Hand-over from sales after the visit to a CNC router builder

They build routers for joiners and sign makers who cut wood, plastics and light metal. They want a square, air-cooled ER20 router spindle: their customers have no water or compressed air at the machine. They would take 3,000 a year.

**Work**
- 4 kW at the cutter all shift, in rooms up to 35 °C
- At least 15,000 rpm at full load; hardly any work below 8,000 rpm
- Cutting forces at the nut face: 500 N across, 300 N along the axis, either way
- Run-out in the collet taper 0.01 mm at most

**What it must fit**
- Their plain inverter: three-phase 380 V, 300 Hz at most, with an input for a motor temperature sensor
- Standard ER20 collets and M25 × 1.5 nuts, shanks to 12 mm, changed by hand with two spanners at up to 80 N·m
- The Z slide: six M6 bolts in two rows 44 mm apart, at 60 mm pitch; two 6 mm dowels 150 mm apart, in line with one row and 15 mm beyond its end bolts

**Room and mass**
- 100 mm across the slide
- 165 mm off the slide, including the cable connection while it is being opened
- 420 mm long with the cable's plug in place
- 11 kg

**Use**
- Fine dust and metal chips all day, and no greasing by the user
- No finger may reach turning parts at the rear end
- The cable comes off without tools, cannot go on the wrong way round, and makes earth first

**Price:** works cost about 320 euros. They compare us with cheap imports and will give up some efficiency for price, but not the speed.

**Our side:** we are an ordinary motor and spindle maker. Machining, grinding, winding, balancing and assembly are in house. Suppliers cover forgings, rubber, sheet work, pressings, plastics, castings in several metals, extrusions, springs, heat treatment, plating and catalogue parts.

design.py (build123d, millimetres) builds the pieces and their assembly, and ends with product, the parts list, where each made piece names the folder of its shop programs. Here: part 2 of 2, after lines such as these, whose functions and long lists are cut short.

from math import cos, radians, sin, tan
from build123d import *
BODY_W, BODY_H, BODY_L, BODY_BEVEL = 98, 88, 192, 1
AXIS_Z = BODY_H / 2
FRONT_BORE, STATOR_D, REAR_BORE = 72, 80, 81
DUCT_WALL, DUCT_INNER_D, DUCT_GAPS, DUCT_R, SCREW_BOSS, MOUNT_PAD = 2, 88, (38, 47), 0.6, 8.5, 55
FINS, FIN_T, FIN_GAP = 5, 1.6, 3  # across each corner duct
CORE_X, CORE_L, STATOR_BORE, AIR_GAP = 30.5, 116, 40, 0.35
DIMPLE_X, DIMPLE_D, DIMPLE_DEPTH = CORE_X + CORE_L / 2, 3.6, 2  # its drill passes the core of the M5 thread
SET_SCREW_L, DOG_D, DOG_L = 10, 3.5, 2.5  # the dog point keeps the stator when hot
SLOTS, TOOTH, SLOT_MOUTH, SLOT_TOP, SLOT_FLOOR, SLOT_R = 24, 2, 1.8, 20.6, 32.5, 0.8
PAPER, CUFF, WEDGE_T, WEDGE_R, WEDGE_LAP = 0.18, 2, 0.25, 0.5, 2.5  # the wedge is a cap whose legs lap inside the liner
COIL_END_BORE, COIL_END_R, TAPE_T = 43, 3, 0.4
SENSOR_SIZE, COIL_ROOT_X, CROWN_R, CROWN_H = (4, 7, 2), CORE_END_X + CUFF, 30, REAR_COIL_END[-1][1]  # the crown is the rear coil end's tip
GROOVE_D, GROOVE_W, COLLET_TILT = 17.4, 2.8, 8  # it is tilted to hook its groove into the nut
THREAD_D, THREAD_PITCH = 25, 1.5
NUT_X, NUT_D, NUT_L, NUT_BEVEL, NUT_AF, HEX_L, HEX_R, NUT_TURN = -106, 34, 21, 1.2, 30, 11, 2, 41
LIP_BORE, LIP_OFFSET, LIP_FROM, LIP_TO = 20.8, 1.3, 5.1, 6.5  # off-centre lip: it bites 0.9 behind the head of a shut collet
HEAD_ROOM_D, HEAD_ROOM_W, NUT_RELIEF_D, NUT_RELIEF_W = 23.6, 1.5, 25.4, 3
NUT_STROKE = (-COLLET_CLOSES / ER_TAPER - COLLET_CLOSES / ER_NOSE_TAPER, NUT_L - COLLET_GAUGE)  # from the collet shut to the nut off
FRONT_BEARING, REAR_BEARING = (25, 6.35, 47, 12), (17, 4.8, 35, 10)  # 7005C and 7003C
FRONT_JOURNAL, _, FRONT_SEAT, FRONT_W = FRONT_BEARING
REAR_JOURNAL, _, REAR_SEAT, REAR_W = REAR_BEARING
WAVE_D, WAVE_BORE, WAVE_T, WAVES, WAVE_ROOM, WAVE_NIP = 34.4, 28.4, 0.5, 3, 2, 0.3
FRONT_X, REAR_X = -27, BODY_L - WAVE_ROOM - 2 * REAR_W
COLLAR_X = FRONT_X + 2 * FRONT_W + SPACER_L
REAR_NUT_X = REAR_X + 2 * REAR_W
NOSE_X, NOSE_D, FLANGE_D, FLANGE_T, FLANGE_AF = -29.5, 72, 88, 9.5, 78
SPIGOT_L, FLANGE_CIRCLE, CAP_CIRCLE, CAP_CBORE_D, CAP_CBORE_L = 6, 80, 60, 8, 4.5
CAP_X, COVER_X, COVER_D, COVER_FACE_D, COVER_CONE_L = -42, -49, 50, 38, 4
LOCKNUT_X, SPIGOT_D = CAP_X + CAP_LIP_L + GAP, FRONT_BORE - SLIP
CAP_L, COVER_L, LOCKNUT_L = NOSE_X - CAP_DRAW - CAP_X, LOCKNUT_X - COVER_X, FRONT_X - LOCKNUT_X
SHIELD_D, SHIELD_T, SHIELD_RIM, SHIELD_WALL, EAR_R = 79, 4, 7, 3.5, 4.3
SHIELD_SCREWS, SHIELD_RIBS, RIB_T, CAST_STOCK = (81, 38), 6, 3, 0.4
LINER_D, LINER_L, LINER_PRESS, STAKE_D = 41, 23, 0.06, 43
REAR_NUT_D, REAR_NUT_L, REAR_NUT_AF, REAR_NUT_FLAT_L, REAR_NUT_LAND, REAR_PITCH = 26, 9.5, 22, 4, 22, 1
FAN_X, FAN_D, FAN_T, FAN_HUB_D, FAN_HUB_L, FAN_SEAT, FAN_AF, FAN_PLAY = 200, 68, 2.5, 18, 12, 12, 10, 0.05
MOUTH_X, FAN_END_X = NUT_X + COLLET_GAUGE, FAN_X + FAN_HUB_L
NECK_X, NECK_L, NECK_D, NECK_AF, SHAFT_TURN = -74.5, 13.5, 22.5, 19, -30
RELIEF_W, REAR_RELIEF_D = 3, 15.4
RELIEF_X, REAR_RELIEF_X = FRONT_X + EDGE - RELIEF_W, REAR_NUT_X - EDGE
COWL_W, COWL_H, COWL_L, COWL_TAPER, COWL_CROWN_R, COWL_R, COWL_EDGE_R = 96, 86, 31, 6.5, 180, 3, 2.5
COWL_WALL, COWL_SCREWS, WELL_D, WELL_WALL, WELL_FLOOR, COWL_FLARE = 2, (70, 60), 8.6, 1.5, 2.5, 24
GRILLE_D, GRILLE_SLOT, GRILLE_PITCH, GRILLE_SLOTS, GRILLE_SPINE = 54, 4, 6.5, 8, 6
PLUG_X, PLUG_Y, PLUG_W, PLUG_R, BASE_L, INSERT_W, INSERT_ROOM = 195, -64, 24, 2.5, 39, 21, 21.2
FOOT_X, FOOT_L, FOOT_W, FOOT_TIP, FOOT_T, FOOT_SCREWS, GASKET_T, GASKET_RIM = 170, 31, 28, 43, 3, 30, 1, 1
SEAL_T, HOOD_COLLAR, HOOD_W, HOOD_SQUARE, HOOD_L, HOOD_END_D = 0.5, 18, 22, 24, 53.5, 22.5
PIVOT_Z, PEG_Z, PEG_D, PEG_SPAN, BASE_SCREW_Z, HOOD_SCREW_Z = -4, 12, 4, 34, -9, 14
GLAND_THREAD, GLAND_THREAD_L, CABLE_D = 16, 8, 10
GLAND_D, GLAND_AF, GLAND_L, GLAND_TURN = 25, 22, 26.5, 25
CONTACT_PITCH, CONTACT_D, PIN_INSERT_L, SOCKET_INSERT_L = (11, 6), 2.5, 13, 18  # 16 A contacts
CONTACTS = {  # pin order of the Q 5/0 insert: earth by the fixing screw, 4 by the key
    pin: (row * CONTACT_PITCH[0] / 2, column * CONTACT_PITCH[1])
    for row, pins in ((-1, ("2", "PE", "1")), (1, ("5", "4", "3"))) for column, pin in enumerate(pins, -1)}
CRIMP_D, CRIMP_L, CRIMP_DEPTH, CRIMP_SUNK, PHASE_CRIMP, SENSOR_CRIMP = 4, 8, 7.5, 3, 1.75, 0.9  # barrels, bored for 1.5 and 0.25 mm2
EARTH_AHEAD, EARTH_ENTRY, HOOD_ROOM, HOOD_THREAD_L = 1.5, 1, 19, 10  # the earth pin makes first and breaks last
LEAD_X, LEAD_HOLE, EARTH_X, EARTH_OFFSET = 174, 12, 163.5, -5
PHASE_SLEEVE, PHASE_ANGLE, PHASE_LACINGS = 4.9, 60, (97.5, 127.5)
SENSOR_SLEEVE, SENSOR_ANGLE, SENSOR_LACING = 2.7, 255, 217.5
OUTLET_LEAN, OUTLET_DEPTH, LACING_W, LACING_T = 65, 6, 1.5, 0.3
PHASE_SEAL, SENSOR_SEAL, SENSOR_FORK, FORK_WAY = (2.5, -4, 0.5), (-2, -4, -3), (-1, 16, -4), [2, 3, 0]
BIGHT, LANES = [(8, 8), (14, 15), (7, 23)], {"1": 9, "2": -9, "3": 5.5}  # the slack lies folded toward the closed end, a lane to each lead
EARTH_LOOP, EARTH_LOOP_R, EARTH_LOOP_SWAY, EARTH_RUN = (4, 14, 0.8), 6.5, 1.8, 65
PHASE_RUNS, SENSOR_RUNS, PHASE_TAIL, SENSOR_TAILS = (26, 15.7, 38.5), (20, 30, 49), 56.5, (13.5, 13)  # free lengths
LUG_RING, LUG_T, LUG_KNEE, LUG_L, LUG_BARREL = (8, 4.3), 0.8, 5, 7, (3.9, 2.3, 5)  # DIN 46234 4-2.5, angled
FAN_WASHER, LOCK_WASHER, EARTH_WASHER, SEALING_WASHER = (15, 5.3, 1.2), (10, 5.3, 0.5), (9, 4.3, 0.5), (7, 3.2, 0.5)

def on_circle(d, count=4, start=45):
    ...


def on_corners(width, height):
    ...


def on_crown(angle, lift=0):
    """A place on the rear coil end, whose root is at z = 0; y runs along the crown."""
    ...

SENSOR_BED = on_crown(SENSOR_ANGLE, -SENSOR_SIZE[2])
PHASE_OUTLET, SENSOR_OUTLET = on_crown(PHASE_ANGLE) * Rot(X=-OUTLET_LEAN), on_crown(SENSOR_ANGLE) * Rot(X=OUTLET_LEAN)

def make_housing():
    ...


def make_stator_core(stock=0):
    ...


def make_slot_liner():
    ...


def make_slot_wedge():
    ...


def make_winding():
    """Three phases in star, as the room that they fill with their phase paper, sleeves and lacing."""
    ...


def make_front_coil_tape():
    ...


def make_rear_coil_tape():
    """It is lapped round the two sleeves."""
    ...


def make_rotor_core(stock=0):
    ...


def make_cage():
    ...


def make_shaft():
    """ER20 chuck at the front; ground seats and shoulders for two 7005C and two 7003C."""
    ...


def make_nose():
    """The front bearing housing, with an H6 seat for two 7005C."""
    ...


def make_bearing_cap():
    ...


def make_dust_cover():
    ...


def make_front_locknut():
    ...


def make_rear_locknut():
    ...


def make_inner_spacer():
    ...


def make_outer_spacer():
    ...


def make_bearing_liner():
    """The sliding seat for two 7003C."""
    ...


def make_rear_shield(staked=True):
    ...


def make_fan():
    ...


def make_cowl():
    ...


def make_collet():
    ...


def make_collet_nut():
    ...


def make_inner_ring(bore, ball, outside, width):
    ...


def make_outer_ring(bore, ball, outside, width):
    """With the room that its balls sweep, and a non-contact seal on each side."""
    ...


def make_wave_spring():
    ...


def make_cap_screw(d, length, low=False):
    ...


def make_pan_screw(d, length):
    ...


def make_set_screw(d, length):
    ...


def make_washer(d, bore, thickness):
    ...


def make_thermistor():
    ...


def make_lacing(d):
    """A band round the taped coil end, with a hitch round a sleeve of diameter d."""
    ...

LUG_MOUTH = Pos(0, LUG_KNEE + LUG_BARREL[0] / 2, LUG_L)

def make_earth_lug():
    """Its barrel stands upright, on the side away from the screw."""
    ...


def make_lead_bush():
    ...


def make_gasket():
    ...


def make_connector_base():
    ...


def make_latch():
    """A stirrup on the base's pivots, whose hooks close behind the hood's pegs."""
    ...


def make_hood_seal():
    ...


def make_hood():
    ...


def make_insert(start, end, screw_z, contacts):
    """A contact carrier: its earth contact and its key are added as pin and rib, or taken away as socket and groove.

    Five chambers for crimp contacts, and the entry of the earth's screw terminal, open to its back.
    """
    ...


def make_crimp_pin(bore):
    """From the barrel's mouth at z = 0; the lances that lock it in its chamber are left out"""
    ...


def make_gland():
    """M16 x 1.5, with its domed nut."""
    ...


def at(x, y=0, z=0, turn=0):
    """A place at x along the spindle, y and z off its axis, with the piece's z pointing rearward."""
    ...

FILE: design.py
def facing_front(x, y=0, z=0):
    return at(x, y, z) * Rot(X=180)


def on_side(x, z=0, out=0):
    """A place on the connector's side of the housing, with the piece's z pointing outward."""
    return Pos(x, -BODY_W / 2 - out, AXIS_Z + z) * Rot(X=90)


if __name__ == "__main__":
    slot_liner, slot_wedge = make_slot_liner(), make_slot_wedge()
    front_inner, front_outer = make_inner_ring(*FRONT_BEARING), make_outer_ring(*FRONT_BEARING)
    rear_inner, rear_outer = make_inner_ring(*REAR_BEARING), make_outer_ring(*REAR_BEARING)
    front_pair, rear_pair = (COLLAR_X - FRONT_W, FRONT_X), (REAR_X, REAR_X + REAR_W)
    slot_places = [at(CORE_X, turn=k * 360 / SLOTS) for k in range(SLOTS)]
    plug, plug_top = at(PLUG_X, PLUG_Y), PLUG_W / 2 - PLUG_Y - BODY_W / 2
    insert_screws = (PLUG_X + BASE_SCREW_Z, PLUG_X + HOOD_SCREW_Z)
    coil_end, earth_point = at(COIL_ROOT_X), on_side(EARTH_X, EARTH_OFFSET)
    chambers = {pin: plug * Pos(*place, (EARTH_ENTRY if pin == "PE" else CRIMP_SUNK) - PIN_INSERT_L) for pin, place in CONTACTS.items()}

    assembly = Compound(children=[
        at(0) * make_housing(),  # Housing-1
        at(CORE_X) * make_stator_core(),  # Stator core-1
        Pos(DIMPLE_X, STATOR_D / 2 - DIMPLE_DEPTH + SET_SCREW_L, AXIS_Z) * Rot(X=-90) * make_set_screw(5, SET_SCREW_L),  # Stator screw-1
        *[place * slot_liner for place in slot_places],  # Slot liner
        *[place * slot_wedge for place in slot_places],  # Slot wedge
        at(CORE_X) * make_winding(),  # Winding-1
        coil_end * SENSOR_BED * make_thermistor(),  # Thermistor-1
        facing_front(CORE_X - CUFF) * make_front_coil_tape(),  # Front coil tape-1
        coil_end * make_rear_coil_tape(),  # Rear coil tape-1
        *[at(COIL_ROOT_X, turn=angle) * make_lacing(PHASE_SLEEVE) for angle in PHASE_LACINGS],  # Phase lacing
        at(COIL_ROOT_X, turn=SENSOR_LACING) * make_lacing(SENSOR_SLEEVE),  # Sensor lacing-1
        at(0, turn=SHAFT_TURN) * make_shaft(),  # Shaft-1
        at(CORE_X) * make_rotor_core(),  # Rotor core-1
        at(CORE_X) * make_cage(),  # Cage-1
        at(NUT_X) * make_collet(),  # Collet-1
        at(NUT_X, turn=NUT_TURN) * make_collet_nut(),  # Collet nut-1
        at(0) * make_nose(),  # Nose-1
        *[at(x) * front_inner for x in front_pair],  # Front bearing inner
        *[at(x) * front_outer for x in front_pair],  # Front bearing outer
        at(FRONT_X + FRONT_W) * make_inner_spacer(),  # Inner spacer-1
        at(FRONT_X + FRONT_W) * make_outer_spacer(),  # Outer spacer-1
        at(LOCKNUT_X) * make_front_locknut(),  # Front locknut-1
        at(CAP_X) * make_bearing_cap(),  # Bearing cap-1
        at(COVER_X, turn=-SHAFT_TURN) * make_dust_cover(),  # Dust cover-1
        *[facing_front(-FLANGE_T, *p) * make_cap_screw(4, 20, low=True) for p in on_circle(FLANGE_CIRCLE)],  # Nose screw
        *[facing_front(CAP_X + CAP_CBORE_L, *p) * make_cap_screw(4, 16) for p in on_circle(CAP_CIRCLE)],  # Cap screw
        *[at(x) * rear_inner for x in rear_pair],  # Rear bearing inner
        *[at(x) * rear_outer for x in rear_pair],  # Rear bearing outer
        facing_front(REAR_NUT_X + REAR_NUT_L) * make_rear_locknut(),  # Rear locknut-1
        at(REAR_NUT_X - WAVE_NIP / 2) * make_wave_spring(),  # Wave spring-1
        at(BODY_L - LINER_L) * make_bearing_liner(),  # Bearing liner-1
        at(BODY_L) * make_rear_shield(),  # Rear shield-1
        *[at(BODY_L + SHIELD_T, *p) * make_cap_screw(4, 12) for p in on_corners(*SHIELD_SCREWS)],  # Shield screw
        at(FAN_X, turn=SHAFT_TURN) * make_fan(),  # Fan-1
        at(FAN_END_X) * make_washer(*FAN_WASHER),  # Fan washer-1
        at(FAN_END_X + FAN_WASHER[2]) * make_washer(*LOCK_WASHER),  # Lock washer-1
        at(FAN_END_X + FAN_WASHER[2] + LOCK_WASHER[2]) * make_cap_screw(5, 10),  # Fan screw-1
        at(BODY_L) * make_cowl(),  # Cowl-1
        *[at(BODY_L + WELL_FLOOR, *p) * make_pan_screw(4, 12) for p in on_corners(*COWL_SCREWS)],  # Cowl screw
        earth_point * make_earth_lug(),  # Earth lug-1
        on_side(EARTH_X, EARTH_OFFSET, LUG_T) * make_washer(*EARTH_WASHER),  # Earth washer-1
        on_side(EARTH_X, EARTH_OFFSET, LUG_T + EARTH_WASHER[2]) * make_pan_screw(4, 8),  # Earth screw-1
        on_side(LEAD_X) * make_lead_bush(),  # Lead bush-1
        on_side(FOOT_X) * make_gasket(),  # Gasket-1
        plug * make_connector_base(),  # Connector base-1
        plug * make_latch(),  # Latch-1
        *[on_side(FOOT_X, s * FOOT_SCREWS / 2, GASKET_T + FOOT_T) * make_cap_screw(3, 10) for s in (-1, 1)],  # Base screw
        plug * make_insert(-PIN_INSERT_L, -1, BASE_SCREW_Z, Mode.ADD),  # Pin insert-1
        *[chambers[pin] * make_crimp_pin(PHASE_CRIMP) for pin in "123"],  # Phase pin
        *[chambers[pin] * make_crimp_pin(SENSOR_CRIMP) for pin in "45"],  # Sensor pin
        plug * make_insert(-1, SOCKET_INSERT_L - 1, HOOD_SCREW_Z, Mode.SUBTRACT),  # Socket insert-1
        *[on_side(x, 0, plug_top) * make_washer(*SEALING_WASHER) for x in insert_screws],  # Sealing washer
        *[on_side(x, 0, plug_top + SEALING_WASHER[2]) * make_pan_screw(3, 6) for x in insert_screws],  # Insert screw
        plug * make_hood_seal(),  # Hood seal-1
        plug * make_hood(),  # Hood-1
        at(PLUG_X + HOOD_L, PLUG_Y, turn=GLAND_TURN) * make_gland(),  # Gland-1
    ])

    FRONT, REAR, SIDE = [-1, 0, 0], [1, 0, 0], [0, -1, 0]

    def copies(name, count):
        return [f"{name}-{k + 1}" for k in range(count)]

    def put(way, travel, *names):
        return {"put": list(names), "from": way, "travel": travel}

    def thread(male, d, pitch, start, end):
        return {"male": male, "d": d, "pitch": pitch, "from": [0, 0, start], "to": [0, 0, end]}

    def made(folder, material, finish, *threads):
        return {"folder": folder, "material": material, "finish": finish, **({"threads": threads} if threads else {})}

    def bought(name, material, finish, **more):
        return {"bought": name, "material": material, "finish": finish, **more}

    def insert_thread(z):
        return [{"male": False, "d": 3, "pitch": 0.5, "from": [-INSERT_W / 2, 0, z], "to": [5 - INSERT_W / 2, 0, z]}]

    def listed(vector):
        return [round(v, 3) for v in vector]

    def in_base(ahead, out, above):
        return listed(on_side(LEAD_X - ahead, above, out).position)

    def bight(lane):
        return [in_base(ahead, out, lane) for ahead, out in BIGHT]

    def earth_loop():
        """A turn and a quarter, from above the lug to the level of the earth terminal."""
        ahead, out, above = EARTH_LOOP
        angles = map(radians, range(-90, 361, 30))
        return [in_base(ahead - EARTH_LOOP_R * sin(a), out + EARTH_LOOP_R * cos(a), above + EARTH_LOOP_SWAY * cos(a / 2)) for a in angles]

    def wire_end(on, by, place, **more):
        """The wire leaves along the place's z."""
        return {"on": on, "by": by, "at": listed(place.position), "out": listed(place.z_axis.direction), **more}

    def contact(pin, by, **more):
        return wire_end("Pin insert-1", by, chambers[pin] * Rot(X=180), amps=16, **more)

    def laced(lacing, angle, d):
        place = coil_end * on_crown(angle, TAPE_T + LACING_T + d / 2)
        return {"by": lacing, "at": listed(place.position), "along": listed(place.y_axis.direction)}

    def sealed(place):
        """Neutral-cure silicone, put into the bush from the open motor once the insert is home."""
        return {"by": "glue", "on": "Lead bush-1", "at": in_base(*place), "along": SIDE, "after": "Insert screw-1"}

    # the front pair stands back to back, and equal spacers keep the preload that is ground into it
    # the rear pair stands in tandem; all are greased for life, and drawn with even shoulders
    front_bearing = bought("sealed angular contact ball bearing 7005C-2RZ P4 DB, 25 x 47 x 12, matched pair, light preload 70 N", "bearing steel 100Cr6", "steel")
    rear_bearing = bought("sealed angular contact ball bearing 7003C-2RZ P4 DT, 17 x 35 x 10, matched pair", "bearing steel 100Cr6", "steel")
    connector, grey = "angled bulkhead connector housing with latch and face seal, size 21 x 21", "#727c74"
    lip = at(NUT_X + LIP_FROM, turn=NUT_TURN) * Pos(X=LIP_OFFSET - LIP_BORE / 2)
    pin_insert = "polarised connector plug insert Q 5/0, 5 poles and earth, 400 V 16 A, with silvered crimp pins: three for 1.5 mm2, two for 0.14 to 0.37 mm2"
    tapes = ["Front coil tape-1", "Rear coil tape-1"]
    lacings = [*copies("Phase lacing", 2), "Sensor lacing-1"]
    phase_pins, sensor_pins = copies("Phase pin", 3), copies("Sensor pin", 2)
    housing_screws = {"Nose screw": 4, "Shield screw": 4, "Cowl screw": 4, "Base screw": 2, "Stator screw": 1}

    product = {
        "name": "Square air-cooled ER20 router spindle, 4.5 kW",
        "yearly": 3000,
        "part_of": "CNC router",
        "stands": False,
        "mounted": ["Housing-1"],
        "pieces": {
            "Housing": made("housing", "aluminium 6063-T6", "aluminium"),
            "Stator core": made("stator_core", "electrical steel M270-35A", "steel"),
            "Slot liner": made("slot_liner", "aramid paper", "#e8dfc4 plastic"),
            "Slot wedge": made("slot_wedge", "aramid paper", "#c9c58a plastic"),
            "Winding": made("winding", "copper winding", "copper"),
            "Front coil tape": made("front_coil_tape", "insulation winding", "#e8dfc4 plastic"),
            "Rear coil tape": made("rear_coil_tape", "insulation winding", "#e8dfc4 plastic"),
            "Rotor core": made("rotor_core", "electrical steel M270-35A", "steel"),
            "Cage": made("cage", "aluminium A380", "aluminium"),
            "Shaft": made("shaft", "case-hardening steel 20MnCr5", "steel",
                          thread(True, THREAD_D, THREAD_PITCH, MOUTH_X, NECK_X),
                          thread(True, THREAD_D, THREAD_PITCH, NECK_X + NECK_L, RELIEF_X),
                          thread(True, REAR_JOURNAL, REAR_PITCH, REAR_RELIEF_X + RELIEF_W, FAN_X)),
            "Nose": made("nose", "steel C45", "blackened steel"),
            "Bearing cap": made("bearing_cap", "steel C45", "blackened steel"),
            "Dust cover": made("dust_cover", "stainless steel 303", "stainless steel", thread(False, THREAD_D, THREAD_PITCH, 0, COVER_L)),
            "Front locknut": made("front_locknut", "steel C45", "blackened steel", thread(False, THREAD_D, THREAD_PITCH, 0, LOCKNUT_L)),
            "Rear locknut": made("rear_locknut", "steel C45", "blackened steel", thread(False, REAR_JOURNAL, REAR_PITCH, 0, REAR_NUT_L)),
            "Inner spacer": made("inner_spacer", "steel C45", "steel"),
            "Outer spacer": made("outer_spacer", "steel C45", "steel"),
            "Bearing liner": made("bearing_liner", "steel C45", "steel"),
            "Rear shield": {**made("rear_shield", "aluminium A380", "aluminium"), "set": True},
            "Fan": made("fan", "aluminium A380", "aluminium"),
            "Cowl": made("cowl", "PA6-GF30", "black plastic"),
            "Collet": bought("ER20 collet ISO 15488 B, for shanks of 11 to 12", "spring steel", "steel"),
            "Collet nut": bought("ER20 clamping nut ISO 15488, M25 x 1.5, hexagon 30, balanced G2.5", "alloy steel 42CrMo4", "blackened steel",
                                 threads=[thread(False, THREAD_D, THREAD_PITCH, LIP_TO + NUT_RELIEF_W, NUT_L)]),
            "Front bearing inner": front_bearing,
            "Front bearing outer": front_bearing,
            "Rear bearing inner": rear_bearing,
            "Rear bearing outer": rear_bearing,
            # the wave spring is squeezed by 1, and drawn 0.3 into its seats
            "Wave spring": bought("wave spring washer for a 35 bearing seat, 3 mm free, 100 N at 2 mm", "spring steel", "blackened steel", flexible=True),
            "Thermistor": bought("PTC thermistor 110 C", "cast epoxy", "brown plastic"),
            "Phase lacing": bought("braided glass lacing tape 1.5 x 0.3, class H, cut to 250", "glass fabric", "#c9a55a fabric"),
            "Sensor lacing": bought("braided glass lacing tape 1.5 x 0.3, class H, cut to 200", "glass fabric", "#c9a55a fabric"),
            "Nose screw": bought("low-head socket screw DIN 7984 M4x20, 10.9", "bolt steel 23MnB4", "blackened steel", threads=[thread(True, 4, 0.7, 0, -20)]),
            "Cap screw": {"bought": "ISO4762 M4x16", "finish": "blackened steel"},
            "Shield screw": {"bought": "ISO4762 M4x12", "finish": "blackened steel"},
            "Fan screw": {"bought": "ISO4762 M5x10", "finish": "blackened steel"},
            "Base screw": {"bought": "ISO4762 M3x10", "finish": "blackened steel"},
            "Stator screw": bought("dog point set screw DIN 915 M5x10", "alloy steel 42CrMo4", "blackened steel", threads=[thread(True, 5, 0.8, 0, DOG_L - SET_SCREW_L)]),
            "Cowl screw": {"bought": "ISO7045 M4x12"},
            "Earth screw": {"bought": "ISO7045 M4x8"},
            "Insert screw": {"bought": "ISO7045 M3x6"},
            "Sealing washer": {"bought": "NYLON M3", "finish": "black plastic"},
            "Lock washer": {"bought": "DIN137 M5"},
            "Earth washer": {"bought": "DIN137 M4"},
            "Fan washer": bought("large washer ISO 7093, 5.3 x 15 x 1.2", "mild steel S235", "zinc steel"),
            "Earth lug": bought("crimp ring terminal DIN 46234 4-2.5, angled 90 degrees, for 1.5 mm2", "copper", "zinc steel"),
            "Lead bush": bought("rubber grommet sleeve for a 12 hole", "silicone", "black rubber"),
            "Gasket": bought("flange gasket of the connector housing", "rubber NBR", "black rubber"),
            "Connector base": bought(connector, "zinc", f"{grey} paint"),
            "Latch": bought(connector, "stainless spring steel 301", "stainless steel", flexible=True),
            "Hood seal": bought(connector, "rubber NBR", "black rubber"),
            "Hood": bought("connector hood, size 21 x 21, top entry M16", "zinc", f"{grey} paint", threads=[thread(False, GLAND_THREAD, 1.5, HOOD_L - HOOD_THREAD_L, HOOD_L)]),
            "Pin insert": bought(pin_insert, "PC V0", "grey plastic", threads=insert_thread(BASE_SCREW_Z)),
            "Phase pin": bought(pin_insert, "brass C260", "silver"),
            "Sensor pin": bought(pin_insert, "brass C260", "silver"),
            "Socket insert": bought("polarised connector socket insert, 5 poles and earth, 400 V 16 A", "PC V0", "grey plastic", threads=insert_thread(HOOD_SCREW_Z)),
            "Gland": bought("cable gland M16 x 1.5, for cable of 5 to 10", "PA6", f"{grey} plastic", threads=[thread(True, GLAND_THREAD, 1.5, 0, -GLAND_THREAD_L)]),
        },
        "bodies": {
            "frame": ["Housing-1"],
            "rotor": ["Shaft-1", "Rotor core-1", "Cage-1", *copies("Front bearing inner", 2), *copies("Rear bearing inner", 2), "Inner spacer-1",
                      "Front locknut-1", "Dust cover-1", "Rear locknut-1", "Fan-1", "Fan washer-1", "Lock washer-1", "Fan screw-1"],
            "nut": ["Collet nut-1", "Collet-1"],  # once in the taper the collet only slides, and the nut turns on it
            "latch": ["Latch-1"],
            "plug": ["Hood-1", "Socket insert-1", "Sealing washer-2", "Insert screw-2", "Gland-1"],
        },
        "joins": [
            ["Stator core-1", "Housing-1", "press"],  # shrunk into the heated housing
            ["Rotor core-1", "Shaft-1", "press"],  # heated and shrunk on
            ["Cage-1", "Rotor core-1", "overmould"],  # die-cast through the core
            ["Bearing liner-1", "Rear shield-1", "press"],
            ["Rear shield-1", "Bearing liner-1", "stake"],
            *[[ring, "Shaft-1", "press"] for ring in copies("Front bearing inner", 2) + copies("Rear bearing inner", 2)],
            ["Lead bush-1", "Housing-1", "snap"],
            ["Collet-1", "Collet nut-1", "snap"],  # hooked behind the lip, and free to turn there
            # locking compound on the threads that turn or shake
            *[[name, "Shaft-1", "glue"] for name in ("Front locknut-1", "Dust cover-1", "Rear locknut-1", "Fan screw-1")],
            *[[screw, "Nose-1", "glue"] for screw in copies("Cap screw", 4)],
            *[[screw, "Housing-1", "glue"] for name, count in housing_screws.items() for screw in copies(name, count)],
            # the impregnating varnish bonds the wound stator
            *[[liner, "Stator core-1", "glue"] for liner in copies("Slot liner", SLOTS)],
            *[[name, "Winding-1", "glue"] for name in copies("Slot liner", SLOTS) + copies("Slot wedge", SLOTS) + tapes + ["Thermistor-1"]],
            *[[lacing, "Rear coil tape-1", "glue"] for lacing in lacings],  # knotted on before the stator is dipped
        ],
        "joints": [
            {"name": "spin", "type": "hinge", "on": "frame", "moves": "rotor", "at": [FRONT_X, 0, AXIS_Z], "axis": FRONT},
            # 0 is on a 12 shank. Below 0 the collet, drawn stiff, springs shut to 11; the shank stops the nut, and thread friction holds it
            {"name": "unclamp", "type": "screw", "on": "rotor", "moves": "nut", "at": [MOUTH_X, 0, AXIS_Z], "axis": FRONT,
             "pitch": THREAD_PITCH, "range": [round(360 * x / THREAD_PITCH) for x in NUT_STROKE], "comes_out": True, "holds_by": ["Collet nut-1", "Shaft-1"]},
            {"name": "unlatch", "type": "hinge", "on": "frame", "moves": "latch", "at": [PLUG_X + PIVOT_Z, PLUG_Y, AXIS_Z], "axis": [0, 0, -1],
             "range": [0, 90], "holds_by": ["Latch-1", "Hood-1"]},
            {"name": "unplug", "type": "slide", "on": "frame", "moves": "plug", "at": [PLUG_X, PLUG_Y, AXIS_Z], "axis": REAR,
             "range": [0, 20], "after": {"unlatch": 90}, "comes_out": True},
        ],
        "stops": [
            {"joint": "unlatch", "at": 0, "between": ["Latch-1", "Hood-1"]},
            {"joint": "unlatch", "at": 90, "between": ["Latch-1", "Connector base-1"]},
            {"joint": "unplug", "at": 0, "between": ["Socket insert-1", "Pin insert-1"]},
        ],
        # the leads come with the impregnated stator, in silicone-coated glass sleeves; the user wires the hood to the inverter
        "harnesses": [{
            "name": "Motor leads",
            "after": "Lead bush-1",
            "ends": {
                "winding": wire_end("Winding-1", "lead", coil_end * PHASE_OUTLET * Pos(Z=-OUTLET_DEPTH)),
                "thermistor": wire_end("Thermistor-1", "lead", coil_end * SENSOR_OUTLET),
                "earth": wire_end("Housing-1", "ring M4", earth_point * LUG_MOUTH, drawn="Earth lug-1", after="Earth lug-1"),
                **{f"pin{pin}": contact(pin, "crimp", drawn=copy, mm2=1.5) for pin, copy in zip("123", phase_pins)},
                **{f"pin{pin}": contact(pin, "crimp", drawn=copy, mm2=0.37) for pin, copy in zip("45", sensor_pins)},
                "pinPE": contact("PE", "ferrule", mm2=2.5),
            },
            "holds": {
                "phase lacing 1": laced("Phase lacing-1", PHASE_LACINGS[0], PHASE_SLEEVE),
                "phase lacing 2": laced("Phase lacing-2", PHASE_LACINGS[1], PHASE_SLEEVE),
                "phase seal": sealed(PHASE_SEAL),
                "sensor lacing": laced("Sensor lacing-1", SENSOR_LACING, SENSOR_SLEEVE),
                "sensor seal": sealed(SENSOR_SEAL),
                "sensor fork": {"at": in_base(*SENSOR_FORK), "along": FORK_WAY},
            },
            "runs": [
                {"via": ["winding", PHASE_RUNS[0], "phase lacing 1", PHASE_RUNS[1], "phase lacing 2", PHASE_RUNS[2], "phase seal"], "cover": "white sleeve"},
                *[["phase seal", PHASE_TAIL, *bight(lane), f"pin{pin}"] for pin, lane in LANES.items()],
                {"via": ["thermistor", SENSOR_RUNS[0], "sensor lacing", SENSOR_RUNS[1], "sensor seal", SENSOR_RUNS[2], *bight(SENSOR_FORK[2]), "sensor fork"],
                 "cover": "white sleeve"},  # the pair is twisted inside it
                *[["sensor fork", tail, f"pin{pin}"] for pin, tail in zip("45", SENSOR_TAILS)],
                {"via": ["earth", EARTH_RUN, *earth_loop(), "pinPE"], "dressed": True},  # the last lead to come taut
            ],
            "wires": [
                ["U", "winding.1", "pin1.1", "1.5 mm2 brown PTFE 600 V", 12],
                ["V", "winding.2", "pin2.1", "1.5 mm2 black PTFE 600 V", 12],
                ["W", "winding.3", "pin3.1", "1.5 mm2 grey PTFE 600 V", 12],
                ["PTC1", "thermistor.1", "pin4.1", "0.25 mm2 brown PTFE 600 V", 0.002],  # brown and brown is 110 C in DIN 44081
                ["PTC2", "thermistor.2", "pin5.1", "0.25 mm2 brown PTFE 600 V", 0.002],
                ["PE", "earth.1", "pinPE.1", "1.5 mm2 green-yellow PTFE 600 V"],
            ],
        }],
        "order": [
            {"put": ["Housing-1"]},
            {"group": "stator", "steps": [
                {"put": ["Stator core-1"]},
                put(REAR, 125, *copies("Slot liner", SLOTS)),
                put(REAR, 125, *copies("Slot wedge", SLOTS)),  # drawn in with the coils, before their ends are formed
                {"put": ["Winding-1"], "in_place": "wound"},
                put(REAR, 10, "Thermistor-1"),
                {"put": tapes, "in_place": "wound"},
                {"put": lacings, "in_place": "tied"}]},
            put(REAR, 190, "@stator"),
            put([0, 1, 0], 20, "Stator screw-1"),
            put(SIDE, 15, "Lead bush-1"),  # the leads are drawn through it from the open rear, trimmed, and crimped to their pins
            put(SIDE, 10, "Earth lug-1"),
            put(SIDE, 10, "Earth washer-1"),
            put(SIDE, 20, "Earth screw-1"),
            put(SIDE, 10, "Gasket-1"),
            put(SIDE, 20, "Connector base-1", "Latch-1", "Hood seal-1"),  # threaded over the six leads, like the gasket
            put(SIDE, 45, *copies("Base screw", 2)),
            put(REAR, 45, "Pin insert-1", *phase_pins, *sensor_pins),  # wired outside the base's mouth, with the latch open
            put(SIDE, 15, "Sealing washer-1"),
            put(SIDE, 15, "Insert screw-1"),
            {"group": "cartridge", "steps": [
                {"put": ["Shaft-1"]},
                {"group": "cast rotor", "steps": [{"put": ["Rotor core-1"]}, put(REAR, 130, "Cage-1")]},  # the cage is cast in place
                put(REAR, 195, "@cast rotor"),  # then its rim is ground true and the rotor is balanced
                put(FRONT, 110, "Nose-1"),
                put(FRONT, 105, "Front bearing inner-1", "Front bearing outer-1"),
                put(FRONT, 95, "Inner spacer-1", "Outer spacer-1"),
                put(FRONT, 90, "Front bearing inner-2", "Front bearing outer-2"),
                put(FRONT, 75, "Front locknut-1"),
                put(FRONT, 75, "Bearing cap-1"),
                put(FRONT, 80, *copies("Cap screw", 4)),
                put(FRONT, 65, "Dust cover-1"),
                put(REAR, 50, "Rear bearing inner-1", "Rear bearing outer-1"),
                put(REAR, 40, "Rear bearing inner-2", "Rear bearing outer-2"),
                put(REAR, 30, "Rear locknut-1")]},
            put(FRONT, 220, "@cartridge"),
            put(FRONT, 60, *copies("Nose screw", 4)),
            {"group": "shield", "steps": [
                {"put": ["Rear shield-1"]},
                put(FRONT, 30, "Bearing liner-1"),  # pressed and staked; then its bore is ground true to the spigot
                put(FRONT, 30, "Wave spring-1")]},  # the liner centres it, and grease keeps it there
            put(REAR, 50, "@shield"),
            put(REAR, 30, *copies("Shield screw", 4)),
            put(REAR, 20, "Fan-1"),
            put(REAR, 20, "Fan washer-1"),
            put(REAR, 20, "Lock washer-1"),
            put(REAR, 20, "Fan screw-1"),  # then the running spindle is trimmed to G2.5 at dust cover and fan
            put(REAR, 35, "Cowl-1"),
            put(REAR, 45, *copies("Cowl screw", 4)),
            {"group": "plug", "steps": [
                {"put": ["Hood-1"]},
                put(FRONT, 25, "Socket insert-1"),
                put(SIDE, 15, "Sealing washer-2"),
                put(SIDE, 15, "Insert screw-2"),
                put(REAR, 15, "Gland-1")]},
            {**put(REAR, 35, "@plug"), "aside": {"Latch-1": [0, -10, 0]}},  # the latch is swung open on its pivots
            {"group": "chuck", "steps": [
                {"put": ["Collet nut-1"]},
                {**put(REAR, 25, "Collet-1"), "turn": {"at": list(lip.position), "axis": list(lip.y_axis.direction), "angle": -COLLET_TILT}}]},  # hooked under the lip and swung in
            put(FRONT, 30, "@chuck"),
        ],
        "show": [
            {"move": {"unclamp": 1080, "unlatch": 90}, "seconds": 1},
            {"move": {"unplug": 15}, "seconds": 0.5},
            {"move": {"unplug": 0}, "seconds": 0.5},
            {"move": {"unclamp": 0, "unlatch": 0}, "seconds": 1},
            {"move": {"spin": 2160}, "seconds": 3.5, "steady": True},
        ],
        "spec": {
            "volts": 380, "watts": 4500, "size": [PLUG_X + HOOD_L + GLAND_L - NUT_X, None, BODY_H], "grams": 9200,
            "mates": [["Shaft-1", "ER20 chuck"], ["Collet-1", "ER20 collet"], ["Collet nut-1", "ER20 nut"], ["Housing-1", "M6"],
                      ["Shaft-1", "shaft seat 7005"], ["Shaft-1", "shaft seat 7003"], ["Nose-1", "housing seat 7005"], ["Bearing liner-1", "housing seat 7003"]],
            "flows": [{"of": "air", "bar": 0.02, "in": [BODY_L + COWL_L - 1, GRILLE_D / 4, AXIS_Z + GRILLE_PITCH / 2],
                       "out": [1, BODY_W / 2 - DUCT_WALL - FIN_GAP / 2, BODY_H - 3 * DUCT_WALL]}],
            "loads": [{"joint": "spin", "newton_metres": 2.4}, {"joint": "unclamp", "newton_metres": 80},
                      {"on": "Collet-1", "newtons": 500, "way": [0, 1, 0], "at": [NUT_X, 0, AXIS_Z]},
                      {"on": "Collet-1", "newtons": 300, "way": REAR, "at": [NUT_X, 0, AXIS_Z]}],
        },
    }
